We run drinks sales on campuses and in parks, and hire out our machines to other operators.
We need an autonomous vending delivery vehicle that drives a route, stops for customers and sells chilled drinks.

1. Volume: 200 a year. Cost aim: €30,000 each, complete, with its share of tooling.
2. Stock: 140 kg of goods, in at least 14 kinds. At least 100 pieces must be ready for sale; the rest is reserve. Bottles measure up to 68 mm across and 220 mm high.
3. Delivery: between 0.6 and 1.1 m above the ground, within 20 s of payment. Some bottles are glass and may drop 50 mm at most.
4. Goods stay at 10 °C or below when it is 35 °C outside.
5. One charge lasts 8 hours, with 15 km of driving. Our depots charge at 72 V.
6. Fully loaded, it reaches 20 km/h and starts and holds on a 15 % ramp. All wheels stay on the ground with an 80 mm kerb under one of them.
7. If power or computing fails, it stops within 15 m from top speed on the level, and stays put.
8. Bystanders can stop it from either side. Touching either end also stops it.
9. Size: at most 2.3 m long, 1.2 m wide and 2.0 m high. Empty mass: at most 700 kg.
10. One person with our forklift must be able to exchange the selling section. The forks are 80 x 40 mm, 1,000 mm long and 520 mm over their outsides.
11. Customers can't reach the stock, and nothing driven moves while staff load it.
12. It works outdoors in rain.

The maker is a builder of small special vehicles, with the usual machining, plastics, casting, fabrication, coating and electronics suppliers, and trade catalogues.

---

**1. Loads to design for**

My mass budget is 560 kg empty. Adding up the assemblies gives more: 115 frame + 83 rear axle + 50 front end + 60 battery + 85 head + 231 selling module = 624 kg. With 140 kg of goods I therefore size drive and brakes for 765 kg.

- Ramp: 765 x 9.81 x (0.148 + 0.015 rolling) = 1.22 kN. On a wheel radius of 225 mm that is 275 N m.
- Kerb: 80 mm across the 790 mm front track, the narrower one, twists the axles against each other by 5.8°.

**2. Three assemblies: chassis, head, module**

A fixed selling body would be lighter, but the forklift exchange rules it out. The chassis carries a fixed head with sensors and computers, and behind it a module 1,225 mm long. The deck has a recess, which leaves 70 mm for the forks between the heads of its bolts and the module. Two folded strips with sloped faces centre the module.

Bolts put in from above would lie under the module's floor on its left side. Instead, four M12 screws with oblong heads pass up through slots in the module's base. They turn 90°, drop between stop blocks and are tightened from below, through windows in the skirts. At 50 N m each pulls about 50 / (0.2 x 0.012) = 21 kN. A blind-mate plug, whose socket floats by 3 mm, makes the electrical connection.

**3. Selling without dropping glass**

Two trays of eight spirals with seven pockets each give 16 kinds and 112 pieces. The other goods lie on the cold room's floor. Letting bottles fall to the hatch is cheapest, but from the upper tray they would fall 1,238 - 724 = 514 mm. So a lift with a belt conveyor collects them. Its belt rises to 1,214 mm, which leaves a drop of about 25 mm.

| Axis | Needs | Has |
|---|---|---|
| Spiral | 40 N of goods x 0.3 x 80 mm / 2π = 0.15 N m | 1.5 N m |
| Lift | about 7.5 kg, 74 N | 150 N from two braked screw motors |
| Conveyor | 2 kg x 0.3 friction, 6 N | 0.2 N m on a 10 mm radius, 20 N |
| Hatch flap | about 0.8 N m at 70° | 2 N m |

The longest sale takes 3.3 s up, 2.4 s for the spiral, 3.3 s down, 1.5 s on the belt and 1.9 s for the flap: about 13 s with the bolts.

A hood on the lift and a slotted baffle behind it close off the stock. Three safety sensors watch the door's latch and both trays. Unless all agree, a relay removes the lift's torque and opens the stop circuit by wire, and the board halts spirals and conveyor.

**4. One motor, and a brake that needs nothing**

Two hub motors would save the differential, but need two controllers and two holding brakes; the cost aim decides against them. One 5 kW motor drives a 12:1 reducer with a differential. It gives 31 x 12 = 372 N m, or 360 after losses, against 275. At 3,500 rpm the vehicle does 24.7 km/h.

A spring-applied brake of 32 N m sits on the motor's shaft. Through the gears it gives 384 N m, or 1.7 kN at the road. That stops 765 kg in about 11 m and holds it on 23 %. A broken wire, a dead supply or a silent controller applies it. Four hydraulic discs do the daily work.

**5. Keeping four wheels on a kerb**

The front wishbones give about 73 mm between one wheel up and the other down, or 5.3° over a track of 790 mm. That alone misses 5.8°. A rear axle that only swings is therefore not enough. Mine hangs on a swing frame with one ball joint in the middle, so it also rolls 5° each way. A Panhard rod holds it sideways. Wheel bearings are 6205.

**6. Steering a standing wheel**

The contact patch is 70 mm outside the kingpin. With half the laden weight in front, turning both wheels on the spot takes friction x load x mean radius, about 0.8 x 3.75 kN x 85 mm = 255 N m, or 2.4 kN at the 105 mm steering arms. The motor's 35 N m on a pinion of 14 mm radius gives 2.5 kN. At full lock the slanting tie rods shorten the levers to about 65 and 103 mm and the need rises to 3.2 kN, or 45 N m at the pinion. I counted on a peak of 3.5 kN, but the motor is specified for 35 N m only. A stronger one, with a coupling to match, must be chosen.

**7. Cold and charge**

The cold room has 25 mm of foam. Walls lose about 4.3 m² x 1 W/m²K x 25 K = 108 W and the window 28 W. The condensing unit rejects 400 W for 160 W of input, so it cools by 240 W.

Electronics and cooling draw about 550 W, or 4.4 kWh in 8 hours. Driving 15 km adds about 0.7 kWh. The 72 V, 80 Ah pack holds 5.76 kWh and lies low between the axles.

**8. Processes for 200 a year**

- Frames: S235 box tube, sawn, drilled in jigs and welded; the main rails are 40 x 50 x 4. The swing frame, knuckles and lower wishbones are S355.
- Brackets, cabinet, trays and deck: laser-cut sheet, bent where needed. Corners stay open for the brake and are welded where water matters.
- Head, nose, fenders, skirts and bumper: vacuum-formed ABS, 3 or 4 mm, with draft and routed openings. An injection tool for the head, at an assumed €150,000 over three years, would add €250 a vehicle.
- Hubs and shafts: turned. Bearing seats on the rear axle are bored after welding, which would pull them out of line.
- Insulation: routed from slabs.
- Bought: motors, reducer, dampers, rack, brakes, wheels, battery, sensors, slides, spirals' drives and cooling.

**9. Cables and hoses**

Power and signals run between the main rails, and most of them rise to the head through one chute. Each thin 72 V feed has its own fuse. Front brake hoses rise in an arch, for lock and droop. The door's cables and the trays' looms hang in loops.

**10. Assembly**

1. Weld and coat the frame; fit the electrics box.
2. Fit steering, front corners, the rear axle built on the bench, then its rod and dampers.
3. Fit head electronics, deck and lock seats.
4. Fit corner lidars, nose, bumper, head shell and face.
5. Build the module separately, lower it on and tighten the locks.
6. Fit skirts, slide the battery in from the left, then fit flanks, tail, contact bars and wheels.

**11. Service**

- The battery is screwed down at both ends, so both flanks come off before it leaves to the left.
- The condensing unit slides out behind a panel with six screws.
- The head's computers are reached from behind, with the module off.
- Trays pull out 450 mm through the side door.

**12. Check against the brief**

| Need | Verdict |
|---|---|
| Cost €30,000 | Open, as not costed; formed covers, one traction motor and catalogue units serve it. Parts, labour and the share of tooling must be priced before release |
| 140 kg, 14 kinds, 100 pieces | Kinds and pieces met: 16 and 112. The structure allows for 142 kg; whether all of the reserve finds room on the floor is to be tested |
| Delivery height, time, drop | Height and time met: 724 mm at the belt, about 13 s. The step is 25 mm, but whether a tall bottle tips over there is to be tested. I expect it to: with half its base over the edge it leans 25 in 34 mm, and 34 in 110 topples it. The lift must rise 20 mm higher, which takes a lower rear rim and hood, and the spirals, which end 15 mm short of the tray's front edge, must push each bottle clear of it |
| 10 °C at 35 °C | To be tested: 136 W through walls and window, against 240 W. Sun on the window, fans, lights and hatch openings aren't in this sum, and must be added first |
| 8 h and 15 km; 72 V | Running time to be tested: 5.1 of 5.76 kWh; voltage met. A pack that has lost 12 % falls short, so a larger one or a date for its exchange must be settled |
| 20 km/h, 15 % ramp | Met: 24.7 km/h, 360 N m at peak against 275, holds on 23 %. The rated torque is 157 N m, so such ramps must be short; how short follows from the motor's heating, still to be calculated |
| 80 mm kerb | Travel suffices: 10.3° against 5.8°; wheel loads to be tested |
| Stop within 15 m | Not shown yet: on a dry road, braking alone takes about 11 m. That leaves 4 m, or 0.6 s, for noticing the fault and closing the brake; both delays have to be worked out. On a wet one the two braked rear wheels may slide; to be tested |
| Stops at sides and ends | Sides met: two buttons. Ends met in part: the bars stand out furthest, but only a touch on them, 162 to 188 mm above the ground, stops it. More contact edges, higher up at both ends, must join the stop circuit; their places have to be worked out round lamps and sensors |
| Size | Met: 2,026 long, 1,046 wide over the antennas, 1,730 high |
| 700 kg empty | Met on estimate: 560 budgeted, 624 added up; to be weighed |
| Forklift exchange | Met: 548 mm between the strips, 70 mm high |
| Hands and loading | To be tested: reach past the guards. During loading the lift is stopped by wire, but spirals, conveyor and hatch depend on the board. A second force-guided relay, dropped by the first, must cut the supply of their motors |
| Rain | Seals, drains and falling pocket floors fitted; to be tested |

These weak spots stay open until they are mended as follows:

- The main rails may see about 205 MPa in a 2.5 g bump, against a yield of 235; this is to be tested. A margin of 1.15 is too thin: the rails must be S355, which gives 355 / 205 = 1.7 but doesn't help their welds against fatigue. Those still need an endurance run, fully loaded, on rough paths.
- The steering coupling has play, which the angle sensor on the motor can't see. If the wheels stray too far for the steering control, a coupling free of play must replace it.
- The brake discs have only 0.3 mm each side in their calipers. Shims must centre these.
- The indicators' openings and the conveyor's screw holes leave little tolerance. Both must be cut larger.
- Some sheet edges stay raw, and two door cables run near cut edges. Edges within reach must be deburred, and those by the cables covered with edge strip.

The model that follows has none of the changes named in sections 6 and 12 yet, and no vehicle can be released from it until all are in.

design.py (build123d, millimetres) builds the pieces and their assembly, and ends with product, the parts list, where each made piece names the folder of its shop programs. Its other words: bodies: what moves as one, the first standing still; joins: how the copies of a body hold; joints: a tree, each at 0 in the pose drawn; stops: copies that meet at the end of a range; loops: pins that close a linkage; couples: gears, screws, belts and cables; rolls: how it runs on the floor; springs: their two ends; cables: drawn only; order: each copy with the way it comes from, and how far; show: about six seconds of the product at work; along: threaded on before the wire is fixed; bends: pressed aside as the other moves; carries: the load of its use; yearly: how many are made in a year; spec: the ratings, loads, sizes and flows of such a product; drives: what moves each axis; tools: tool points with their payload. Part 1 of 8:

FILE: design.py
"""Autonomous vending vehicle: by-wire chassis, sensor head and exchangeable vending module.
The nose points to -y and the vending side is -x. Covers and single panels are drawn about the vehicle's origin."""
import functools
import math

from build123d import *


# ---------------------------------------------------------------- main sizes
HALF = 500  # half the body's width
FRONT_AXLE, WHEELBASE = -25, 1170
REAR_AXLE = FRONT_AXLE + WHEELBASE
TYRE_R, TYRE_W, RIM_R = 225, 135, 152.5
AXLE_Z = TYRE_R
FRONT_TRACK, REAR_TRACK, WHEEL_OFFSET = 790, 840, 30
BELT_Z, ROOF_Z = 600, 1510  # the seam round the waist, and the module's roof
MODULE_FRONT, MODULE_REAR = 280, 1505
SEAM, BOND = 1.5, 0.15
RIVET_HEAD, RIVET_HOLE = 0.6, 7  # a cover bears on the heads of M5 rivet nuts
PILOT, CLINCH = {4.8: 3.8, 4.2: 3.3, 2.9: 2.3}, {5: (6.4, 8.7), 4: (5.4, 7.9)}  # holes for sheet-metal screws; hole and body of a clinch nut

# ---------------------------------------------------------------- covers
COVER, HEAD_WALL = 3, 4
HEAD_REAR = MODULE_FRONT - 3
HEAD_LINE = [(-372, 480), (-344, 800), (-310, 1010), (-264, 1200), (-212, 1312), (-122, 1404), (10, 1476), (160, 1510), (330, 1522)]  # y, z in the middle
HEAD_CROWN, HEAD_CORNER = 44, 58  # the face falls back so far at the sides; radius of the edges
SIDE_DRAFT, SIDE_BREAK = 1.5, 60  # the sides run straight to y = SIDE_BREAK, then sweep in
NOSE_REACH = -460
SIDE_SWEEP = [(420, 410), (1600, 322)]  # z, half width at y = NOSE_REACH
PEDESTAL_Z, PEDESTAL_ROUND, PEDESTAL_BLEND = 1566, 35, 20
PEDESTAL = [(1300, 320, -200, 150), (PEDESTAL_Z, 128, 18, 60)]  # z, half width, front, corner
FACE_Z, FACE_HALF, FACE_ROUND, FACE_LAP = (545, 1286), (404, 383), (80, 70), 20
FACE_SEAM_Z, FACE_LEANS = 800, {"window": (12, -212, 1300), "lamps": (5, -350, 674)}  # each panel leans back so far, about this y, z
WINDOW_TRIM = (14, 1.5)  # width, thickness
NOSE_Z, NOSE_HALF = 338, 322
NOSE_ROWS = [  # z, front, crown, half width at NOSE_REACH, corner
    (320, -431, 0.3, 506, 105), (345, -431, 0.3, 506, 105), (370, -430.5, 0.4, 505, 105), (395, -423, 8, 492, 106), (420, -406, 17, 464, 106), (445, -391, 26, 434, 100), (470, -381, 32, 414, 90),
    (495, -379, 38, 405, 78), (520, -376, 42, 401, 67), (545, -366, 44, 399, 61), (570, -363, 44, 398, 59), (595, -361, 44, 397, 58), (620, -359, 44, 395, 58)]
ARCH_R, ARCH_X, ARCH_FLOOR, ARCH_LIP = 298, 514, 462, 12  # wheel arch: radius, outer face, inner end of its return, flange
ARCH_FLARE = [(18, ARCH_X, 16), (50, 490, 80), (76, 440, 80), (86, 370, 0)]  # beyond ARCH_R, x, radius
ARCH_CLIP_X, ARCH_CLIP_ANGLE, ARCH_DRAFT = 480, 38, math.degrees(math.atan(3 / (ARCH_X - ARCH_FLOOR)))  # a clip in the return, so far behind its top
SKIRT_EDGE = [(MODULE_FRONT - 60, 438), (890, 520), (1060, 468)]  # y, z of the white flank's lower edge
TAIL_Z = 195
FLANK_PLAN = [(300, 246), (452, 246), (412, 700), (482, 822), (488, 990)]  # x, y of the hollowed flank
FLANK_SHEET, SILL_TOP = 2, (242, 268)  # the sill rises from the front wheel to the hollow
FLANK_COVER, FLANK_COVER_LAP = ((52, 152), (270, 366)), 12  # along the left flank from its front corner, z
BUMPER_FOOT, BUMPER_Z, BUMPER_LEDGE, BUMPER_REAR, BUMPER_DRAFT = 177, 192, 260, -292, 5
BUMPER_PLAN = [(508, -446, 100), (508, -240, 20)]
BUMPER_BRACKET_X, BUMPER_BRACKET, BUMPER_SCREWS = 330, 120, 40  # its middle, its width, half the pitch of its screws
BAND_PLAN = [(372, -422, 25), (372, -265, 12)]
PLATE_BOSS, PLATE, PLATE_Z, PLATE_SCREWS = [(142, -454, 24), (142, -360, 24)], (220, 100), 283, (78, 34)
PROBE, NOSE_PROBE, FENDER_PROBE, SKIRT_PROBE = (62, 36), (222, 433), (-212, 548), (692, 540)
BADGE = [(58, 430), (67, 448), (29, 528)]
DOME_D, DOME_Z = 62, 666
LAMP = [(208, 674, 6), (330, 601, 12), (360, 601, 10), (360, 747, 10), (330, 747, 12)]
LAMP_SEAT, LAMP_TURN, LAMP_BAND = (310, -343, 674), 6, 24  # the light guide's middle, its turn and its width
ANTENNA, ANTENNA_D, ANTENNA_Z, ANTENNA_DOME = (482, 195), 80, (1287, 1582), 8
BUTTON, BUTTON_HOLE = (188, 1204), 50
FLAP_Y, FLAP_Z = (70, 215), (850, 1122)
MARKER, MARKER_SIZE, REAR_CAMERA_D = (-210, 640), (80, 40), 22  # the indicator behind the side lens
LENS_Y, LENS_Z = (-85, -195), (606, 682)
LIDAR_Y, LIDAR_D, LIDAR_Z, CORNER_LIDAR = 125, 170, 1554, (434, -347)
LIDAR_PLATE, LIDAR_PLAY = (68, 6), 4  # a corner lidar's steel seat, and the bumper's room round it
LIDAR_SCREWS, LIDAR_DOWELS, LIDAR_DOWEL = [(20, 20), (20, -20), (-20, -20)], [(26, 0), (0, -26)], (4, 10)
ROOF_CAMERA, ROOF_CAMERA_D = (160, 205), 36

# ---------------------------------------------------------------- frame
RAIL_X, RAIL_Z, DECK_FLOOR = 200, 473, 523  # main rails: middle, underside, top
FLOOR_Z, BEAM_Z, TUBE = 175, 215, 40  # undersides of the lower frame and of the end beams
BEAM_Y, BEAM_HALF, CROSS_Y, CROSS_HALF = (-330, 1420), 440, (270, 670), 400
LOCK_X, LOCK_Y, LOCK_WINDOW_Z = HALF - COVER - BOND - 25, (345, 1450), (482, 542)
SIDE_RAIL_Z, DECK_Z, DECK_SHEET = 553, 595, 2
DECK_SLOPE = (425, 315)  # x where the recess begins, and where it reaches its floor
RIB, RIB_Y = 5, (290, 645, 1395)
NOSE_CARRIER_Y, NOSE_FOOT = -427.4, BEAM_Y[0] - TUBE / 2 - RIVET_HEAD
SKIRT_TAB_Y, SKIRT_TAB_Z, FLANK_FOOT = (450, 780, 1372), SIDE_RAIL_Z - RIVET_HEAD, FLOOR_Z - RIVET_HEAD
BAR_Y, BAR_Z, BAR_D, BAR_X, BAR_BRACKET = (-475, 1525), 175, 26, 230, 5
BAR_LUG = 23  # from a contact bar's middle back to its screws, so that no steel stands ahead of its core
BULKHEAD, PIVOT_SPAN, PIVOT_SHIM = 5, 140, 2
FORK_GAP = PIVOT_SPAN + 2 * PIVOT_SHIM  # the shims are picked to what welding and coating leave of it
WEB, WEB_X = 4, 110  # webs box the two bulkheads just inside the pivots, and lead braking and kerb blows into the keel
TAIL_SHEET, TAIL_SLOT, TAIL_NICHE, TAIL_PROBES, TAIL_PROBE_Z = 2, (365, 400, 450), (290, 382), (-300, -100, 100, 300), 486
TAIL_LAMP = (405, 450)

# ---------------------------------------------------------------- running gear
PIVOT_X, KINGPIN_X, BALL_RISE, BALL_D, BALL_STAND = 130, 325, 72, 22, 22
WISHBONE = KINGPIN_X - PIVOT_X
PIVOT_D, PIVOT_TUBE_D = 16, 25
BOSS_START, BOSS_END, BOSS_WIDTH, BALL_SHANK = {"lower": 85, "upper": 138}, 170, 40, 18
PIVOT_TUBE = PIVOT_SPAN - 2.3
WISHBONE_PLATES, WISHBONE_TIPS = {"lower": 10, "upper": 8}, {"lower": 152, "upper": 162}
EYE_RISE, EYE_WIDTH, LUG = 30, 28, 5
FRONT_DAMPER = (Vector(231, FRONT_AXLE, AXLE_Z - BALL_RISE + PIVOT_TUBE_D / 2 + WISHBONE_PLATES["lower"] + EYE_RISE), Vector(RAIL_X, FRONT_AXLE, RAIL_Z - EYE_RISE))
DAMPER, DAMPER_STROKE, SPRING_SEATS = (FRONT_DAMPER[1] - FRONT_DAMPER[0]).length, 20, (60, 200)
# Coil radius and wire for 65 and 160 N/mm. The ride height is set with half the stock: full or empty, a rear damper stands 5 off the middle of its stroke.
ROAD_SPRINGS, BUMP_RUBBER = {"front": (25.5, 8.5), "rear": (27.5, 11)}, 40
SWING_Y, SWING_Z, AXLE_TUBE = 725, 181, (48, 4)
# The rear axle is bolted to a swing frame, which swings and rolls on one ball joint in the middle; a Panhard rod holds it sideways
ARM_X, ARM_Y, SWING_BEAM, SADDLE_BOLTS, STUB = 250, (865, REAR_AXLE + 100), 60, 30, 95
SWING_EYE, SWING_NECK, DAMPER_HEAD, REAR_ROLL = (50, 32), 50, 22, 5  # it rolls until the dampers end
SWING_BEAM_Y, SWING_GAP = SWING_Y + SWING_NECK + STUB + SWING_BEAM / 2, TUBE + 2 * PIVOT_SHIM
SLEEVED_BALLS = {"damper": (BALL_D, 18.5, 15, 10.1, EYE_WIDTH - 0.3), "swing": (28, 23, 20, 10.1, TUBE)}  # ball, its seat's mouth, sleeve, bore, length
PANHARD, PANHARD_Y, PANHARD_SLANT, PANHARD_TUBE, ROD_END = 580, 1364, 2, (25, 4.5), WISHBONE - BOSS_END  # it slants back to clear the motor
REAR_EYE = Vector(ARM_X, 980, SWING_Z + TUBE / 2 + EYE_RISE)
REAR_DAMPER = (REAR_EYE, Vector(ARM_X, REAR_EYE.Y + math.sqrt(DAMPER ** 2 - (RAIL_Z - EYE_RISE - REAR_EYE.Z) ** 2), RAIL_Z - EYE_RISE))
KNUCKLE, KNUCKLE_WEB, STEERING_ARM, STEERING_HEEL = 8, 33, (-20, 105), -25
RACK_Y, RACK_Z, RACK_BALL_X, RACK_TRAVEL = FRONT_AXLE + STEERING_ARM[1], AXLE_Z + KNUCKLE / 2 + BALL_STAND, 164, 50
RACK_STOP = RACK_BALL_X - BALL_STAND - 5
PINION, PINION_R, STEERING_MOTOR_Z = (-30, RACK_Y + 24), 14, 350
HUB_FACE = {"front": FRONT_TRACK / 2 + WHEEL_OFFSET, "rear": REAR_TRACK / 2 + WHEEL_OFFSET}  # where the wheel bears
BOLT_CIRCLE, SPIGOT, HAT, WHEEL_DISC, HUB_FLANGE = 100, 60, 6, 10, 13  # 4 x 100 wheel with a centre bore of 60.1
CONE_SEAT, CONE_ANGLE, FINE_PITCH = 20, 60, 1.5  # its seats for wheel bolts M12 x 1.5
AXLE_D, SHOULDER, BEARING_D, BEARING_W, HUB_WASHER = 25, 32, 52, 15, 5  # 6205
CALIPER_FACE, CALIPER_BOLTS = -67, [(-68, -18), (-68, 18)]
GEAR_TILT, GEAR_AXES, GEAR_HALF, GEAR_RATIOS = 15, (0, 91, 154), 50, (3.5, 24 / 7)
AXLE_PILOT, MOTOR_PILOT, BRAKE_PILOT, STEERING_PILOT = (62, 4), (70, 3), (60, 2), (48, 3)  # diameter, length
AXLE_FLANGE, AXLE_CIRCLE, TUBE_SOCKET, AXLE_DOWEL, DOWEL_LAND = 8, 88, 3, (8, 16), 1.8
MOTOR, MOTOR_BRAKE, BRAKE_CIRCLE = (140, 200), 50, 120
COUPLING, COUPLING_HUB, COUPLING_TENON = (45, 46), 15, (10, 7)
KEY, KEY_DEPTH, STEERING_KEY, STEERING_KEY_DEPTH = (8, 7, 36), 4, (5, 5, 20), 3  # DIN 6885 A
STEERING_SHAFT, COUPLING_Z, STEERING_KEYS_Z, PARKING_Y = 14, RACK_Z + 44, (RACK_Z + 54, RACK_Z + 80), 950
SHAFT_END = 14 - HUB_FACE["rear"]
KEYS_AT = (SHAFT_END + 20, -21)

# ---------------------------------------------------------------- electrics and head frame
BATTERY = ((-260, 260), (300, 640), (BEAM_Z + 2, BEAM_Z + 228))  # it slides out under a skirt
BATTERY_PLUGS = (BATTERY[0][1] + 18, (490, 580), (340, 410))  # on its end, at hand behind the left flank
BOX_X, BOX_Y, BOX_Z, BOX_GROMMETS = 346, (CROSS_Y[1] + TUBE / 2 + RIVET_HEAD, 835), (256, 466), (-130, -45, 0, 45, 130)
BOX_RIM, LID_EDGE, LID_PITCH, GROMMET_Y = (18, 4), 10, 112, BOX_Y[1] - 32
HEAT_SINK, SINK_BASE, SINK_FINS = (354, 180, 38), 8, 33
DUCT_SHEET, DUCT_Y = 1.5, (BOX_Y[0] - HEAT_SINK[2] - 2, BOX_Y[1] - 13)
FAN, FAN_DEPTH, FAN_HOLES, FAN_AT = 80, 34, 71.5, (100, 772)  # frame, depth with its guard, hole pitch, middle
BOX_HALF = (BOX_Z[1] - BOX_Z[0]) / 2
HEAD_TUBE, POST_X, POST_Y, POST_TOPS, SHELF_Z = 30, 380, (-215, 245), (1130, 1440), (670, 920)
POST_FOOT, TAB_Y = DECK_FLOOR + HEAD_TUBE, POST_Y[1] - HEAD_TUBE / 2
HOUSE_SHEET, HOUSE_X, HOUSE_GROMMET, FLOOR_LID_HALF = 1.5, 180, 245, 205  # the floor that keeps the front wheels' spray out of the head
HOUSE_EDGE = [(493, 276, 3), (488, 60), (480, -120), (465, -176, 3), (436, -176, 3), (436, -298, 20), (415, -323, 20), (380, -332), (HOUSE_X, -351, 3)]
CHUTE_Y, CHUTE_HALF, CHARGE_WAY = -262, 165, (150, 150)  # where the cables pass it
EAR, EAR_X = 3, 435
HEAD_WALL_Y, HEAD_HATCH, HEAD_COVER = POST_Y[1] + HEAD_TUBE / 2 + RIVET_HEAD, (340, 690, 1400), (410, 640, 1430)  # half width, bottom, top
DISPLAY_Z, FRONT_CAMERA_Z, CARRIER_Y = 990, 1180, POST_Y[0] - HEAD_TUBE / 2 - 2
ANTENNA_SEAT = (440, 1375)
SERVICE_DEPTH, SERVICE_RIM, SERVICE_DRAFT, SERVICE_LAP = 59, HEAD_WALL + BOND, 10, 20  # the pocket's back and flange under the skin, the fall of its walls, its flange's width
SERVICE_HOLE, SERVICE_BACK = 46, COVER + 0.1  # for the main switch or the charging socket; the pocket's back thins least in forming
SERVICE_FLAP = ((FLAP_Z[1] - FLAP_Z[0]) / 2 - 1, (FLAP_Y[1] - FLAP_Y[0]) / 2 - 1, 2)  # half height, half width, sheet
FLAP_HINGE, FLAP_KNUCKLE, FLAP_LEAF, FLAP_HINGE_X, FLAP_SWING = (30, 26), 3, 2, 75, 110  # a leaf's length and reach, the knuckle's radius
FLAP_LOCK_Y, FLAP_BARREL, FLAP_CAM, FLAP_BUFFERS = -52, 8, (28, 2), (125, -62)
MODULE_PLUG = (-130, 400)
BOARD_PLUGS = {"control": {"supply": (-20, 52), "coil": (0, 52), "stop": (20, 52), "traction": (-22, -52), "steering": (0, -52), "brake": (22, -52), "head": (-22, -38), "module": (22, -38)},
               "vending": {"supply": (62, -46), "lower tray": (-24, 46), "upper tray": (24, 46), "hatch": (-62, -46), "lights": (-42, -46), "cooling": (-20, -46), "lift": (18, -46), "payment": (40, -46),
                           "conveyor": (-64, 46), "bolts": (-66, 10), "guards": (-66, -6)}}
BOARDS, BOARD, BOARD_EDGE, STANDOFF = {"control": (90, 130), "vending": (170, 110)}, 1.6, 5, 8

# ---------------------------------------------------------------- vending module
BASE_Z, BASE_RIM, PAN_SHEET, WALL_SHEET, FOAM, LINER = DECK_Z + 6, 630, 2, 1.5, 25, 1
BEARER_Y, BEARER_HALF, MODULE_FLOOR, ROOF_RIM = (300, 515, 1000, 1485), 445, BASE_Z + PAN_SHEET + 30, 1488
LOCK_HEAD, LOCK_BLOCKS, LOCK_SHANK = (40, 16, 12), (8.3, 20, 11), 86  # length, width, height; y from, y to, height over the seat
DOUBLER, DOOR_DOUBLER, LOCK_LIFT = 3, 2, 6.2
JAMB_X, JAMB, STILE_Y = -457, (30, 40), (MODULE_FRONT + WALL_SHEET + 20, 535, MODULE_REAR - WALL_SHEET - 20)  # the door frame's face, its tube, its uprights
DOOR_Y, DOOR_Z, DOOR_DEPTH, DOOR_SHEET, DOOR_PIVOT = (MODULE_FRONT + 3, MODULE_REAR), (633, 1485), 39, 1.2, (-484, 304)
DOOR_IN, DOOR_SWING, SEAL_HEIGHT = DOOR_SHEET - HALF, 110, 19.5  # the shut door squeezes its seal by 3.7, or 19 %
STAY_X, STAY_Y, STAY_Z, STAY_FOOT, STAY_PIN, STAY = (-471, -442), 460, MODULE_FLOOR + JAMB[1], 8, 12, 3  # posts on the door and on its frame
WINDOW_Y, WINDOW_Z = (570, 1455), (1018, 1420)
SCREEN_Y, SCREEN_Z = (370, 506), (1134, 1352)
HATCH_Y, HATCH_Z, HATCH_AXIS, FLAP = (600, 1180), (717, 965), (-480, 940), (752, 958)
FLAP_GRIP = (12, 10, 190)  # a finger grip under the flap's edge
DOOR_LOCK, CAM_X, CAM, CHEEK, DOOR_DUCT = (1486, 930), -480, 4, 3, (470, 848)
BARREL, BARREL_FLATS, LOCK_STUD = 16, 14, 96  # a lock's barrel sits in a double-D hole; the door's lock has a stud as well, so far below it
CEILING = ROOF_Z - WALL_SHEET
ROOM_X, ROOM_Y = (JAMB_X + JAMB[0], HALF - WALL_SHEET - FOAM - LINER), (550, MODULE_REAR - WALL_SHEET - FOAM - LINER)  # inside the cold room's liners
ROOM_Z, ROOM_MID = (MODULE_FLOOR + FOAM + LINER, CEILING - FOAM - LINER), sum(ROOM_Y) / 2
PARTITION_Y, PARTITION_HOLES = ROOM_Y[0] - LINER - FOAM, [(420, 830), (420, 1180), (-200, 1440), (330, 682)]
TRAY_X, TRAY_HALF, TRAY_SHEET, TRAY_LIP, LANES, LANE_PITCH = (-270, 330), 396, 1.5, 25, 8, 94
BOTTLE, HEADROOM = 220, 10  # the tallest goods, and the room over them as a full tray slides in under the door's rail
RISER_TOP, RISER, RISER_SHEET, RISER_PIN = 30, (40, 12), 1.5, 8  # the goods stand on a rail inside the coil, above its lower strands
DIVIDER = RISER_TOP + 60
TRAY_Z = (920, CEILING - JAMB[1] - HEADROOM - BOTTLE - RISER_TOP - TRAY_SHEET)
SLIDE, SLIDE_X, SLIDE_Z, SLIDE_HOLES, RUNNER = (600, 51, 12.7), sum(TRAY_X) / 2, -20, 250, 3  # length, height, thickness; it passes inside the lift's rods
SLIDE_WEB, SLIDE_TRAVEL = 5, 450
COIL_R, COIL_WIRE, COIL_PITCH, COIL_TURNS, COIL_LEG = 38, 4, 80, 7, 16  # pockets of 69.5 for cans of 66 and bottles of 68 x 220
COIL_RISE, COIL_START = TRAY_SHEET + COIL_R + 8, 26
LIFT_Z, LIFT_X, LIFT_HALF, LIFT_STROKE, LIFT_LEAD = 696, (-448, -278), 448, 490, 25
LIFT_ROD_X, LIFT_SCREW_X, LIFT_OFF, LIFT_ENDS = -335, -395, 44, (680, 1360)
LIFT_SHEET, LIFT_BUSH, SCREW_SLOT = 3, 30, 12  # lifted by 8, a motor and its screw come out through this slot and the door
LIFT_SENSOR_GAP = 1.5  # under the shelf on its collars; the factor-1 sensor is sure of aluminium up to 4
CONVEYOR_HALF, CONVEYOR_WIDTH, CONVEYOR_TOP, CONVEYOR_RAIL, BELT_SHEET, DRUM_D = 376, 136, 28, (69, 77), 1.5, 20
CONVEYOR_FEET, DRUM_Y, DRUM_Z = (55, 300), CONVEYOR_HALF - 13, CONVEYOR_TOP - BELT_SHEET - DRUM_D / 2
HOOD_X, HOOD_CLEAR = (-424, -285), 260
BAFFLE_X, BAFFLE_HALF, BAFFLE_Z, CLEAT_Z = -264, 410, (661, 870), 755
BOLT_AT, BOLT_D, BOLT_STROKE, BOLT_BODY = (-486, 775), 6, 10, 45  # the hatch's bolts
LIFT_Y = (ROOM_Y[0] + LIFT_OFF, ROOM_Y[1] - LIFT_OFF)
ROOF_ANTENNA = (388, 325)
GUARD_FACE, GUARD_GAP, GUARD_SCREWS = 20, 4, (20, 40)  # the guard sensors see the steel of the cam in its keeper, and of each tray's back when it is home
GUARD_DEPTH = JAMB_X - CAM_X - CAM - GUARD_GAP
GUARD_DROP, KEEPER_DROP = 21, 54  # below the lock: the door's sensor, whose face lies between the keeper's hook and the open cam; the keeper's foot
RAIL_WAY = (420, CEILING - 12)  # y, z where the door sensor's cable passes the upper rail
CONDENSER = ((120, 185), 90, 215)  # on the condensing unit: x, half width, top
BAY_Y, BAY_TOP, BAY_LAP, BAY_GASKET, BAY_SCREWS_Z = (306, 506), 1020, 20, 2, (650, 830, 1010)  # the opening in the left wall through which that unit slides out
COLLAR, COLLAR_LAP, STUD_SHOULDER = 4, 20, (7, 3.2)  # foam between condenser and outlet duct; the studs under whose heads the unit slides
INLET_X, INLET_Y, INLET_SLOT, INLET_PITCH = ((-262, -192), (-68, 44)), (325, 490), 10, 14


# ---------------------------------------------------------------- features used by many pieces
CUT = Mode.SUBTRACT
SIDES = (-1, 1)  # the vending side first
X, Y, Z = Vector(1, 0, 0), Vector(0, 1, 0), Vector(0, 0, 1)


def across(axis, at):
    """The plane square to an axis: its sketch is drawn in (y, z), (x, z) or (x, y)."""
    return {"x": Plane.YZ.offset(at), "y": Plane.XZ.offset(-at), "z": Plane.XY.offset(at)}[axis]


def outline(corners):
    """A face through corners (u, v) or (u, v, radius)."""
    with BuildSketch(mode=Mode.PRIVATE) as sketch:
        face = Face(Wire.make_polygon([c[:2] for c in corners]))
        add(face if face.normal_at().Z > 0 else -face)
        for corner in corners:
            if len(corner) > 2 and corner[2]:
                fillet(sketch.vertices().sort_by_distance((*corner[:2], 0))[0], corner[2])
    return sketch.sketch.face()


def window(u, v, radius=0):
    return outline([(u[0], v[0], radius), (u[1], v[0], radius), (u[1], v[1], radius), (u[0], v[1], radius)])


def disc(d, u=0, v=0):
    return Face(Wire.make_circle(d / 2, Plane((u, v, 0))))


def double_d(play=0):
    """A lock's barrel, with its flats across u."""
    return (disc(BARREL + play) & window(pair((BARREL_FLATS + play) / 2), pair(BARREL))).face()


def both(half):
    """The corners of one half, and their mirror image."""
    return [*half, *((-c[0], *c[1:]) for c in reversed(half) if c[0])]


def prism(face, axis, span, mode=Mode.ADD):
    low, high = sorted(span)
    extrude(across(axis, low) * face, amount=high - low, dir={"x": X, "y": Y, "z": Z}[axis], mode=mode)


def block(x, y, z, mode=Mode.ADD, radius=0):
    prism(window(sorted(x), sorted(y), radius), "z", z, mode)


def rounds(d, spots, axis, span, mode=Mode.ADD):
    low, high = sorted(span)
    extrude([across(axis, low) * disc(d, *spot) for spot in spots], amount=high - low, dir={"x": X, "y": Y, "z": Z}[axis], mode=mode)


def holes(d, spots, axis="z", span=(-2000, 2000)):
    rounds(d, spots, axis, span, CUT)


def spun(profile, mode=Mode.ADD, at=Plane.XY):
    """Revolves corners (r, z) about the z of a plane."""
    revolve(at.location * (Plane.XZ * outline(profile)), Axis(at.origin, at.z_dir), mode=mode)


def grid(us, vs):
    return [(u, v) for u in us for v in vs]


def ring(circle, count, start=45):
    return [(circle / 2 * math.cos(a := math.radians(start + 360 * k / count)), circle / 2 * math.sin(a)) for k in range(count)]


def sided(make, side):
    """The piece drawn at +x, or its mirror image."""
    with BuildPart() as piece:
        add(make if side > 0 else make.mirror(Plane.YZ))
    return piece.part


def folded(path, sheet, radius=None):
    """The section of a sheet that is bent along a centre line of corners (u, v)."""
    radius, points, faces = radius or sheet, [Vector(*p) for p in path], ([], [])
    ways = [(b - a).normalized() for a, b in zip(points, points[1:])]
    for point, before, after in zip(points, [ways[0], *ways], [*ways, ways[-1]]):
        mitre, turn = Z.cross(before + after) / (1 + before.dot(after)), before.cross(after).Z
        for face, hand in zip(faces, (1, -1)):
            corner = point + mitre * (hand * sheet / 2)
            face.append((corner.X, corner.Y, 0 if abs(turn) < 1e-6 else radius if turn * hand > 0 else radius + sheet))
    return outline([*faces[0], *reversed(faces[1])])


def pan(at, u, v, depths, sheet):
    """A sheet on a plane, over the ranges u and v, with flanges of these depths at u0, u1, v0, v1 and open corners."""
    relief, half = 2 * sheet + 0.5, sheet / 2
    for span, other, (first, last), sides, plane in ((u, v, depths[:2], depths[2:], Plane.XZ), (v, u, depths[2:], depths[:2], Plane.YZ)):
        path = [*([(span[0] + half, first), (span[0] + half, half)] if first else [(span[0], half)]),
                *([(span[1] - half, half), (span[1] - half, last)] if last else [(span[1], half)])]
        low, high = other[0] + relief * bool(sides[0]), other[1] - relief * bool(sides[1])
        start = plane.offset(-low if plane == Plane.XZ else low)
        extrude(at.location * (start * folded(path, sheet)), amount=high - low, dir=at.y_dir if plane == Plane.XZ else at.x_dir)


def hexagon(flats, span, mode=Mode.ADD):
    prism(outline(ring(flats / math.cos(math.pi / 6), 6, 0)), "z", span, mode)


def pointing(point, way, x_dir=None):
    """A place whose z points that way."""
    way = Vector(way).normalized()
    return Location(Plane(point, x_dir=x_dir or (Y if abs(way.X) > 0.9 else X), z_dir=way))


def facing_down(point=(0, 0, 0)):
    return Pos(*point) * Rot(180, 0, 0)


def seats(screws, frames=(Location(),), count=None):
    """Where the first `count` of these screws sit, as a piece at one of `frames` sees them."""
    found = {}
    for frame in frames:
        for at in AT[screws][:count]:
            seat = Plane(frame.inverse() * at)
            found[tuple(round(v, 1) + 0.0 for v in (*seat.origin, *seat.z_dir))] = seat
    return list(found.values())


def holes_for(screws, d, span, frames=(Location(),), count=None):
    """A hole along each of these screws, over a span measured down from its seat."""
    add([Solid.make_cylinder(d / 2, span[1] - span[0], seat.offset(-span[1])) for seat in seats(screws, frames, count)], mode=CUT)


def thread(d, start, end, male=False, pitch=None):
    pitch = pitch or {3: 0.5, 4: 0.7, 5: 0.8, 6: 1, 8: 1.25, 10: 1.5, 12: 1.75, 16: 2}.get(d, 1.5)
    return {"male": male, "d": d, "pitch": pitch, "from": list(start), "to": list(end)}


def threads_for(screws, d, span, frames=(Location(),), count=None):
    return [thread(d, *(seat.origin - seat.z_dir * depth for depth in span)) for seat in seats(screws, frames, count)]


def helix(radius, pitch, turns, wire, start=0):
    """A coil of round wire about z, swept half a turn at a time."""
    path = Wire([Edge.make_helix(pitch, pitch / 2, radius).moved(Pos(0, 0, start + pitch * k / 2) * Rot(0, 0, 180 * k)) for k in range(round(2 * turns))])
    sweep(Plane(path @ 0, z_dir=path % 0) * disc(wire), path, is_frenet=True)


# ---------------------------------------------------------------- standard parts
HEADS = {"ISO4017": {6: (10, 4), 8: (13, 5.3), 10: (16, 6.4), 12: (18, 7.5)}, "ISO7380": {3: (5.7, 1.65), 4: (7.6, 2.2), 5: (9.5, 2.75), 6: (10.5, 3.3), 8: (14, 4.4)},
         "TAPPING": {2.9: (5.5, 2.4), 4.2: (8, 3.5), 4.8: (9.1, 4)}}
NUTS = {4: (7, 3.2, 5), 6: (10, 5.2, 7), 8: (13, 6.8, 9.2), 10: (16, 8.4, 11.4), 12: (18, 10.8, 14.4), 16: (24, 14.8, 19.6)}


@functools.cache
def make_screw(standard, d, length):
    with BuildPart() as screw:
        spun([(0, -length), (0.4 * d, -length), (d / 2, -length + 0.1 * d), (d / 2, 0), (0, 0)])
        if standard == "ISO4017":
            hexagon(HEADS[standard][d][0], (0, HEADS[standard][d][1]))
        elif standard == "ISO10642":
            spun([(0, -0.62 * d), (d / 2, -0.62 * d), (1.12 * d, 0), (0, 0)])
        elif standard in HEADS:
            wide, high = HEADS[standard][d]
            spun([(0, 0), (wide / 2, 0), (wide / 2, 0.25 * high), (0.4 * wide, 0.7 * high), (0.24 * wide, high), (0, high)])
        if standard != "ISO4017":
            top = screw.part.bounding_box().max.Z
            hexagon(0.5 * d, (top - 0.45 * d, top), CUT)
    return screw.part


@functools.cache
def make_tapping_screw(d, length):
    wide, high = HEADS["TAPPING"][d]
    with BuildPart() as screw:
        spun([(0, -length), (0.1 * d, -length), (d / 2, 0.8 * d - length), (d / 2, 0), (wide / 2, 0), (wide / 2, 0.55 * high), (wide / 3, high), (0, high)])
        for x, y in ((0.45 * d, 0.1 * d), (0.1 * d, 0.45 * d)):
            block((-x, x), (-y, y), (high / 2, high), CUT)
    return screw.part


@functools.cache
def make_nut(d):
    flats, high, collar = NUTS[d]
    with BuildPart() as nut:
        hexagon(flats, (0, high))
        rounds(0.9 * flats, [(0, 0)], "z", (high, collar))
        holes(d, [(0, 0)])
    return nut.part


def make_flange_bolt(d, length):
    """DIN 6921."""
    flange, rim, flats, high = {5: (11.8, 1, 8, 5.4), 10: (22.3, 1.5, 15, 9.2)}[d]
    with BuildPart() as bolt:
        spun([(0, -length), (0.39 * d, -length), (d / 2, 0.16 * d - length), (d / 2, 0), (flange / 2, 0), (flange / 2, rim), (flats / 2 - 0.2, 1.8 * rim), (0, 1.8 * rim)])
        hexagon(flats, (rim, high))
    return bolt.part


def make_rivet_nut():
    # drawn as it is sold; setting folds its neck behind the tube's wall
    with BuildPart() as nut:
        spun([(2.8, RIVET_HEAD), (3.95, RIVET_HEAD), (3.95, 0), (3.45, 0), (3.45, -11.5), (3.05, -11.9), (2.5, -11.9), (2.5, -6.4), (2.8, -6.4)])
    return nut.part


def make_clinch_nut(d):
    shank, body = CLINCH[d]
    with BuildPart() as nut:
        spun([(d / 2, -0.9), (shank / 2, -0.9), (shank / 2, 0), (body / 2, 0), (body / 2, 2), (d / 2, 2)])
    return nut.part


@functools.cache
def make_ring(bore, outside, length, edge=0):
    """A washer, spacer, sleeve or bearing ring."""
    with BuildPart() as piece:
        rounds(outside, [(0, 0)], "z", (0, length))
        if bore:
            holes(bore, [(0, 0)])
        if edge:
            chamfer(piece.edges().filter_by(GeomType.CIRCLE), edge)
    return piece.part


@functools.cache
def make_bush(bore, length):
    """A flanged composite bush: its flange lies on z = 0."""
    with BuildPart() as bush:
        r = bore / 2
        spun([(r + 0.02, 1), (r + 4, 1), (r + 4, 0), (r + 1, 0), (r + 1, 1.6 - length), (r + 0.8, 1 - length), (r + 0.02, 1 - length)])
    return bush.part


def make_key(wide, high, length):
    with BuildPart() as key:
        with BuildSketch():
            SlotOverall(length, wide)
        extrude(amount=high)
    return key.part


def key_seat(key, floor, z):
    """The slot for a key in a shaft about z."""
    add(Location(Plane((floor, 0, z), x_dir=Z, z_dir=X)) * make_key(*key), mode=CUT)


# ---------------------------------------------------------------- where each copy stands; pairs run from the vending side to the other
def turned(side, x, y, z):
    """A place whose x points outward, upright on both sides."""
    return Pos(side * x, y, z) * Rot(0, 0, 90 - 90 * side)


def rolled(side, x, y, z):
    """A place whose x points outward and whose y points to the rear."""
    return Pos(side * x, y, z) * Rot(0, 90 - 90 * side, 0)


def heads(way, xs, ys, zs):
    """Screws on a grid, with their heads toward `way`."""
    return [pointing((x, y, z), way) for x in xs for y in ys for z in zs]


def pair(value, middle=0):
    return (middle - value, middle + value)


def on(frames, *places):
    return [frame * place for frame in frames for place in places]


def spots(points, z=0):
    return [Pos(*point, z) for point in points]


def on_head_side(side, y, z):
    """The flat part of the head's side: x up, z outward."""
    lean = math.radians(SIDE_DRAFT)
    return pointing((side * side_x(y), y, z), (side * math.cos(lean), -math.sin(lean), 0), Z)


def leaning(panel):
    """Lays what is drawn upright square to a panel of the face."""
    lean, y, z = FACE_LEANS[panel]
    return Pos(0, y, z) * Rot(-lean, 0, 0) * Pos(0, -y, -z)


def side_x(y):
    return HALF - (HEAD_REAR - y) * math.tan(math.radians(SIDE_DRAFT))


def mirrored(point, side):
    return Vector(side * point.X, point.Y, point.Z)


RIVETED = ("Rivet nut", RIVET_HOLE, (-1, 4))
TUBES = {  # section, length, axis, where each starts, then the holes: (screws, diameter, depths)
    "Main rail": ((TUBE, 50, 4), BEAM_Y[1] - BEAM_Y[0] + TUBE, "y", [(x, BEAM_Y[0] - TUBE / 2, RAIL_Z + 25) for x in pair(RAIL_X)], ("Deck bolt", 5, (1, 8))),
    "End beam": ((TUBE, TUBE, 2), 2 * BEAM_HALF, "x", [(-BEAM_HALF, y, BEAM_Z + TUBE / 2) for y in BEAM_Y], RIVETED),
    "End post": ((TUBE, TUBE, 2), RAIL_Z - BEAM_Z - TUBE, "z", [(x, y, BEAM_Z + TUBE) for y in BEAM_Y for x in pair(RAIL_X)], RIVETED),
    "Keel": ((60, TUBE, 2.5), CROSS_Y[0] - BEAM_Y[0], "y", [(0, BEAM_Y[0] - TUBE / 2, FLOOR_Z + TUBE / 2)]),
    "Cross tube": ((TUBE, TUBE, 3), 2 * CROSS_HALF, "x", [(-CROSS_HALF, y, FLOOR_Z + TUBE / 2) for y in CROSS_Y], RIVETED),
    "Floor rail": ((TUBE, TUBE, 2), CROSS_Y[1] - CROSS_Y[0] - TUBE, "y", [(x, CROSS_Y[0] + TUBE / 2, FLOOR_Z + TUBE / 2) for x in (*pair(RAIL_X), 0)]),
    "Mid post": ((TUBE, TUBE, 3), RAIL_Z - BEAM_Z, "z", [(x, y, BEAM_Z) for y in CROSS_Y for x in pair(RAIL_X)], RIVETED),
    "Side rail": ((50, TUBE, 2), MODULE_REAR - MODULE_FRONT - 6, "y", [(x, MODULE_FRONT + 3, SIDE_RAIL_Z + TUBE / 2) for x in pair(LOCK_X)],
                  ("Deck screw", PILOT[4.8], (1, 6)), RIVETED, ("Lock sleeve", 18, (-41, 1))),
    "Head sill": ((HEAD_TUBE, HEAD_TUBE, 2), 2 * POST_X + HEAD_TUBE, "x", [(-POST_X - HEAD_TUBE / 2, y, DECK_FLOOR + HEAD_TUBE / 2) for y in POST_Y]),
    "Head beam": ((HEAD_TUBE, HEAD_TUBE, 2), 2 * POST_X + HEAD_TUBE, "x", [(-POST_X - HEAD_TUBE / 2, POST_Y[1], POST_TOPS[1] + HEAD_TUBE / 2)], RIVETED),
    "Front post": ((HEAD_TUBE, HEAD_TUBE, 2), POST_TOPS[0] - POST_FOOT, "z", [(x, POST_Y[0], POST_FOOT) for x in pair(POST_X)]),
    "Rear post": ((HEAD_TUBE, HEAD_TUBE, 2), POST_TOPS[1] - POST_FOOT, "z", [(x, POST_Y[1], POST_FOOT) for x in pair(POST_X)], RIVETED),
    "Head tie": ((HEAD_TUBE, HEAD_TUBE, 2), POST_Y[1] - POST_Y[0] - HEAD_TUBE, "y", [(x, POST_Y[0] + HEAD_TUBE / 2, z - HEAD_TUBE / 2) for z in (*SHELF_Z, POST_TOPS[0]) for x in pair(POST_X)],
                 ("Shelf screw", PILOT[4.8], (1, 6))),
    "Trailing arm": ((TUBE, TUBE, 3), ARM_Y[1] - ARM_Y[0], "y", [(x, ARM_Y[0], SWING_Z) for x in pair(ARM_X)], ("Lock sleeve", 18, (-41, 1))),
    "Swing beam": ((SWING_BEAM, TUBE, 4), 2 * ARM_X - TUBE, "x", [(TUBE / 2 - ARM_X, SWING_BEAM_Y, SWING_Z)]),
    "Stub tube": ((TUBE, TUBE, 4), STUB, "y", [(0, SWING_Y + SWING_NECK, SWING_Z), (-ARM_X, ARM_Y[1], SWING_Z)]),  # to the swing joint, and to the Panhard rod
    "Bearer": ((30, 30, 2), 2 * BEARER_HALF, "x", [(-BEARER_HALF, y, MODULE_FLOOR - 15) for y in BEARER_Y], ("Floor screw", PILOT[4.8], (1, 6))),
    "Door rail": ((*JAMB, 2), MODULE_REAR - MODULE_FRONT - 10, "y", [(JAMB_X + JAMB[0] / 2, MODULE_FRONT + 5, z) for z in (MODULE_FLOOR + JAMB[1] / 2, CEILING - JAMB[1] / 2)],
                  ("Rail sleeve", 10, (-JAMB[0] - 1, 1))),
    "Door stile": ((*JAMB, 2), CEILING - MODULE_FLOOR - 2 * JAMB[1], "z", [(JAMB_X + JAMB[0] / 2, y, MODULE_FLOOR + JAMB[1]) for y in STILE_Y], ("Panel screw", PILOT[4.8], (1, 6)),
                   ("Guard screw", PILOT[4.2], (2, 6)))}
AT = {name: [pointing(start, {"x": X, "y": Y, "z": Z}[axis]) for start in starts] for name, (_, _, axis, starts, *_) in TUBES.items()}

# frame, deck and locks
LOCKS = [(side, y) for side in SIDES for y in LOCK_Y]
LOCK_FRAMES = [Pos(side * LOCK_X, y, BASE_Z) for side, y in LOCKS]
TAB_LEVELS = ((COVER, 576), (HEAD_WALL, 620), (HEAD_WALL, 1257))  # the fenders' tabs, then the head's
BOX_PLANE = Plane((0, BOX_Y[0], sum(BOX_Z) / 2), x_dir=X, z_dir=Y)
AT |= {
    "Bulkhead": [Pos(0, FRONT_AXLE - FORK_GAP / 2 - BULKHEAD, 0), Pos(0, FRONT_AXLE + FORK_GAP / 2, 0)],
    "Pivot web": [turned(side, WEB_X, FRONT_AXLE, AXLE_Z) for side in SIDES], "Keel web": [Pos(0, FRONT_AXLE, FLOOR_Z)],
    "Deck rib": [Pos(0, y, 0) for y in RIB_Y],
    "Swing lug": [Pos(x, CROSS_Y[1] + TUBE / 2, FLOOR_Z) for x in pair((SWING_GAP + LUG) / 2)],
    "Lidar plate": [Pos(side * CORNER_LIDAR[0], CORNER_LIDAR[1], BEAM_Z + TUBE) * Rot(0, 0, 45 * side - 45) for side in SIDES],
    "Front bar bracket": [turned(-1, x, BEAM_Y[0], 0) for x in pair(BAR_X)],
    "Rear bar bracket": [Pos(x, BEAM_Y[1], 0) for x in pair(BAR_X)],
    "Cover ear": [rolled(side, EAR_X, TAB_Y, z) for _, z in TAB_LEVELS for side in SIDES],
    "Cover tab": [rolled(side, side_x(TAB_Y - EAR) - wall - BOND, TAB_Y - EAR, z) for wall, z in TAB_LEVELS for side in SIDES],
    "Skirt tab": [turned(side, LOCK_X, y, SKIRT_TAB_Z) for side in SIDES for y in SKIRT_TAB_Y],
    "Antenna bracket": [rolled(side, ANTENNA_SEAT[0], TAB_Y, ANTENNA_SEAT[1]) for side in SIDES],
    "Deck bolt": heads(Z, pair(RAIL_X), (330, 700, 1050, 1400), [DECK_FLOOR + DECK_SHEET]), "Deck screw": heads(Z, pair(LOCK_X), (600, 900, 1200), [DECK_Z]),
    "Lock sleeve": on(LOCK_FRAMES, Pos(0, 0, SIDE_RAIL_Z - BASE_Z)),
    "Lock seat": LOCK_FRAMES,
    "Seat screw": on(LOCK_FRAMES, Pos(0, -28), Pos(0, 28)),
    "Lock screw": on(LOCK_FRAMES, Pos(0, 0, PAN_SHEET + DOUBLER)),
    "Lock nut": on(LOCK_FRAMES, facing_down((0, 0, SIDE_RAIL_Z - BASE_Z))),
    "Lock tab": [turned(side, 0, y, 0) for side, y in LOCKS]}
AT["Lock cover"] = AT["Lock tab"]
AT["Lock cover screw"] = on(AT["Lock tab"], pointing((HALF - BOND, 22, LOCK_WINDOW_Z[1] - 11), X))
AT["Lock cover nut"] = on(AT["Lock cover screw"], facing_down((0, 0, -COVER - 2)))
AT["Tab screw"] = on(AT["Cover tab"], pointing((-58, EAR, 0), Y))
AT["Skirt screw"] = on(AT["Skirt tab"], facing_down((0, 0, -2)))

# suspension: the four corners run front right, front left, rear right, rear left
LEVELS = {"lower": AXLE_Z - BALL_RISE, "upper": AXLE_Z + BALL_RISE}
ARMS = {level: [turned(side, PIVOT_X, FRONT_AXLE, z) for side in SIDES] for level, z in LEVELS.items()}
PIVOTS = on(ARMS["lower"] + ARMS["upper"], Rot(90, 0, 0))
EYES = [(mirrored(low, side), mirrored(top, side), bolt) for (low, top), bolt in ((FRONT_DAMPER, Y), (REAR_DAMPER, X)) for side in SIDES]
DAMPERS = [pointing(low, top - low, bolt.cross(top - low)) for low, top, bolt in EYES]
EYE_BOLTS = [pointing(eye[end], -eye[2]) for end in (0, 1) for eye in EYES]
KNUCKLES = [rolled(side, KINGPIN_X, FRONT_AXLE, AXLE_Z) for side in SIDES]
HUBS = [pointing((side * HUB_FACE[end], y, AXLE_Z), (side, 0, 0)) for end, y in (("front", FRONT_AXLE), ("rear", REAR_AXLE)) for side in SIDES]
BALLS = on(ARMS["lower"], Pos(WISHBONE, 0, 0)) + on(ARMS["upper"], facing_down((WISHBONE, 0, 0)))
TIE_ENDS = [facing_down((side * (KINGPIN_X + STEERING_ARM[0]), RACK_Y, RACK_Z)) for side in SIDES]

AT |= {
    "Lower wishbone": ARMS["lower"], "Upper wishbone": ARMS["upper"], "Pivot tube": PIVOTS, "Pivot pin": PIVOTS,
    "Pivot bush": on(PIVOTS, Pos(0, 0, PIVOT_TUBE / 2), facing_down((0, 0, -PIVOT_TUBE / 2))),
    "Pivot shim": on(PIVOTS, Pos(0, 0, PIVOT_SPAN / 2), facing_down((0, 0, -PIVOT_SPAN / 2))),
    "Pivot bolt": on(PIVOTS, Pos(0, 0, FORK_GAP / 2 + LUG), facing_down((0, 0, -FORK_GAP / 2 - LUG))),
    "Lower joint boss": on(ARMS["lower"], pointing((BOSS_START["lower"], 0, 0), X)), "Joint boss": on(ARMS["upper"], pointing((BOSS_START["upper"], 0, 0), X)),
    "Ball nut": on(BALLS + TIE_ENDS, Pos(0, 0, BALL_STAND + KNUCKLE)),
    "Arm lug": [pointing(low - Z * EYE_RISE + bolt * off, Z, bolt.cross(Z)) for low, _, bolt in EYES for off in pair((EYE_WIDTH + LUG) / 2)],
    "Frame lug": [pointing(top + Z * EYE_RISE + bolt * off, -Z, bolt.cross(Z)) for _, top, bolt in EYES for off in pair((EYE_WIDTH + LUG) / 2)],
    "Damper body": DAMPERS, "Damper rod": DAMPERS, "Bump rubber": DAMPERS, "Road spring": DAMPERS[:2], "Rear spring": DAMPERS[2:],
    "Damper ball": EYE_BOLTS, "Damper bolt": on(EYE_BOLTS, Pos(0, 0, EYE_WIDTH / 2 + LUG)),
    "Damper nut": on(EYE_BOLTS, facing_down((0, 0, -EYE_WIDTH / 2 - LUG))),
    "Knuckle": KNUCKLES, "Steering arm": KNUCKLES, "Stub axle": HUBS[:2]}

# the rear axle's swing frame: its ball joint's bolt comes first, then those of the saddles; the Panhard rod's end on the axle comes first
SWING_AT = pointing((0, SWING_Y, SWING_Z), X)
SADDLES = [pointing((side * ARM_X, y, SWING_Z), X * -side) for side in SIDES for y in pair(SADDLE_BOLTS, REAR_AXLE)]
SWING_FORKS = [SWING_AT, *SADDLES]
PANHARD_Z = (SWING_Z + TUBE / 2 - BALL_STAND, BEAM_Z - KNUCKLE - BALL_STAND)
PANHARD_AT = Pos(-ARM_X, PANHARD_Y, PANHARD_Z[0]) * Rot(0, 0, PANHARD_SLANT) * Rot(0, math.degrees(math.asin((PANHARD_Z[0] - PANHARD_Z[1]) / PANHARD)), 0)
PANHARD_ENDS = [PANHARD_AT * Rot(0, 0, 180), PANHARD_AT * Pos(PANHARD, 0, 0)]
PANHARD_STUDS = [Pos(end.position) for end in PANHARD_ENDS]
AT |= {
    "Swing joint": [pointing(SWING_AT.position, Y)], "Swing ball": [SWING_AT], "Swing bolt": on(SWING_FORKS, Pos(0, 0, SWING_GAP / 2 + LUG)),
    "Panhard rod": [PANHARD_AT * pointing((ROD_END, 0, 0), X)], "Panhard plate": [at * Pos(0, 0, BALL_STAND) * Rot(0, 0, turn) for at, turn in zip(PANHARD_STUDS, (180, 0))],
    "Ball housing": BALLS + PANHARD_ENDS, "Ball stud": BALLS + PANHARD_STUDS}
AT["Stub tube"] += [pointing((side * (RAIL_X + TUBE / 2), REAR_DAMPER[1].Y, RAIL_Z + TUBE / 2), X * side) for side in SIDES]  # on the main rails, over the rear dampers
AT["Lock sleeve"] += on(SADDLES, Pos(0, 0, -TUBE / 2))  # welded in and dressed flush, the same sleeves keep the saddles' bolts from crushing the arms
AT["Ball nut"] += on(PANHARD_STUDS, Pos(0, 0, BALL_STAND + KNUCKLE))
AT["Pivot shim"] += on(SWING_FORKS, Pos(0, 0, TUBE / 2), facing_down((0, 0, -TUBE / 2))) + on(SWING_FORKS, facing_down((0, 0, -SWING_GAP / 2 - LUG)))  # two in each fork, one under each nut
AT["Damper nut"] += on(SWING_FORKS, facing_down((0, 0, -SWING_GAP / 2 - LUG - PIVOT_SHIM)))

# steering
RACK_AT, RACK_FOOT = Pos(0, RACK_Y, RACK_Z), FRONT_AXLE + FORK_GAP / 2 + BULKHEAD
AT |= {
    "Rack housing": [RACK_AT], "Rack": [RACK_AT], "Steering pinion": [Pos(*PINION, RACK_Z)],
    "Rack bolt": heads(Y, pair(67.5), [RACK_FOOT + 10], pair(32, RACK_Z)),
    "Tie rod": [turned(side, RACK_BALL_X, RACK_Y, RACK_Z) for side in SIDES],
    "Tie rod inner stud": [pointing((side * RACK_BALL_X, RACK_Y, RACK_Z), (-side, 0, 0)) for side in SIDES],
    "Tie rod outer stud": TIE_ENDS,
    "Coupling": [Pos(*PINION, COUPLING_Z), facing_down((*PINION, COUPLING_Z + COUPLING[1]))], "Coupling slider": [Pos(*PINION, COUPLING_Z)],
    "Steering key": [pointing((PINION[0] + STEERING_SHAFT / 2 - STEERING_KEY_DEPTH, PINION[1], z), X, Z) for z in STEERING_KEYS_Z],
    "Steering motor": [Pos(*PINION, STEERING_MOTOR_Z)], "Steering output": [Pos(*PINION, STEERING_MOTOR_Z)]}
AT["Coupling screw"] = on(AT["Steering key"], Pos(0, 0, STEERING_KEY[1] + 8))
AT["Rack nut"] = on(AT["Rack bolt"], facing_down((0, 0, -10 - BULKHEAD)))
AT["Steering motor screw"] = on(AT["Steering motor"], *spots([(-54, -28), (-54, 28), (54, -28)], 6))

# rear drive, hubs, brakes and wheels
GEAR_AT = pointing((0, REAR_AXLE, AXLE_Z), X, (0, math.cos(math.radians(GEAR_TILT)), math.sin(math.radians(GEAR_TILT))))
MOTOR_AT = GEAR_AT * Pos(GEAR_AXES[2], 0, GEAR_HALF)
BRAKE_AT = MOTOR_AT * Pos(0, 0, MOTOR[1])
DIFFERENTIAL = [pointing((0, REAR_AXLE, AXLE_Z), (side, 0, 0)) for side in SIDES]
BEARINGS = on(HUBS[:2], Pos(0, 0, CALIPER_FACE + 6), Pos(0, 0, -BEARING_W)) + on(HUBS[2:], Pos(0, 0, -50 - BEARING_W))
AT |= {
    "Gear case": [GEAR_AT], "Side gear": DIFFERENTIAL[:1], "Crown wheel": DIFFERENTIAL[1:],
    "Layshaft": [GEAR_AT * Pos(GEAR_AXES[1], 0, 0)], "Input pinion": [GEAR_AT * Pos(GEAR_AXES[2], 0, 0)],
    "Motor stator": [MOTOR_AT], "Motor rotor": [MOTOR_AT], "Motor bolt": on([MOTOR_AT], *spots(ring(110, 4), 8)),
    "Motor brake": [BRAKE_AT], "Motor brake disc": [BRAKE_AT], "Motor brake bolt": on([BRAKE_AT], *spots(ring(BRAKE_CIRCLE, 3, 30), MOTOR_BRAKE)),
    "Axle flange": on(DIFFERENTIAL, Pos(0, 0, GEAR_HALF)), "Axle tube": on(DIFFERENTIAL, Pos(0, 0, GEAR_HALF + AXLE_FLANGE - TUBE_SOCKET)),
    "Axle bolt": on(DIFFERENTIAL, *spots(ring(AXLE_CIRCLE, 4), GEAR_HALF + AXLE_FLANGE)),
    "Axle dowel": on(DIFFERENTIAL, Pos(AXLE_CIRCLE / 2, 0, GEAR_HALF + AXLE_FLANGE - AXLE_DOWEL[1])),
    "Axle saddle": [pointing((x - LUG / 2, REAR_AXLE, AXLE_Z), X) for middle in pair(ARM_X) for x in pair((SWING_GAP + LUG) / 2, middle)],
    "Bearing housing": HUBS[2:], "Half shaft": HUBS[2:], "Rear hub": HUBS[2:], "Front hub": HUBS[:2],
    "Caliper plate": on(HUBS[2:], Pos(0, 0, CALIPER_FACE - KNUCKLE)),
    "Retainer": on(HUBS[2:], Pos(0, 0, -50)), "Retainer screw": on(HUBS[2:], *spots(ring(64, 4), -47)),
    "Key": on(HUBS[2:], *(pointing((AXLE_D / 2 - KEY_DEPTH, 0, z), X, Z) for z in KEYS_AT)),
    "Bearing inner ring": BEARINGS, "Bearing outer ring": BEARINGS,
    "Front spacer": on(HUBS[:2], Pos(0, 0, CALIPER_FACE + 6 + BEARING_W)), "Rear spacer": on(HUBS[2:], Pos(0, 0, -50)),
    "Hub washer": HUBS, "Hub nut": on(HUBS, Pos(0, 0, HUB_WASHER)),
    "Brake disc": HUBS, "Caliper": HUBS, "Rim": HUBS, "Tyre": HUBS, "Wheel trim": HUBS,
    "Caliper bolt": on(HUBS, *(facing_down((*spot, CALIPER_FACE - KNUCKLE)) for spot in CALIPER_BOLTS)),
    "Trim screw": on(HUBS, pointing((SPIGOT / 2 + 8, 0, WHEEL_DISC + 3.2), X)),
    "Wheel bolt": on(HUBS, *spots(ring(BOLT_CIRCLE, 4), WHEEL_DISC))}

# bought units that stand on a flange: width, depth, height; fins; plugs; the screws that hold them; place
IN_BOX = BOX_PLANE.offset(2).location
SHELVES = [Pos(0, sum(POST_Y) / 2, z) for z in SHELF_Z]
PANEL_AT = pointing((-280, STILE_Y[1] - JAMB[1] / 2, 1150), -Y)
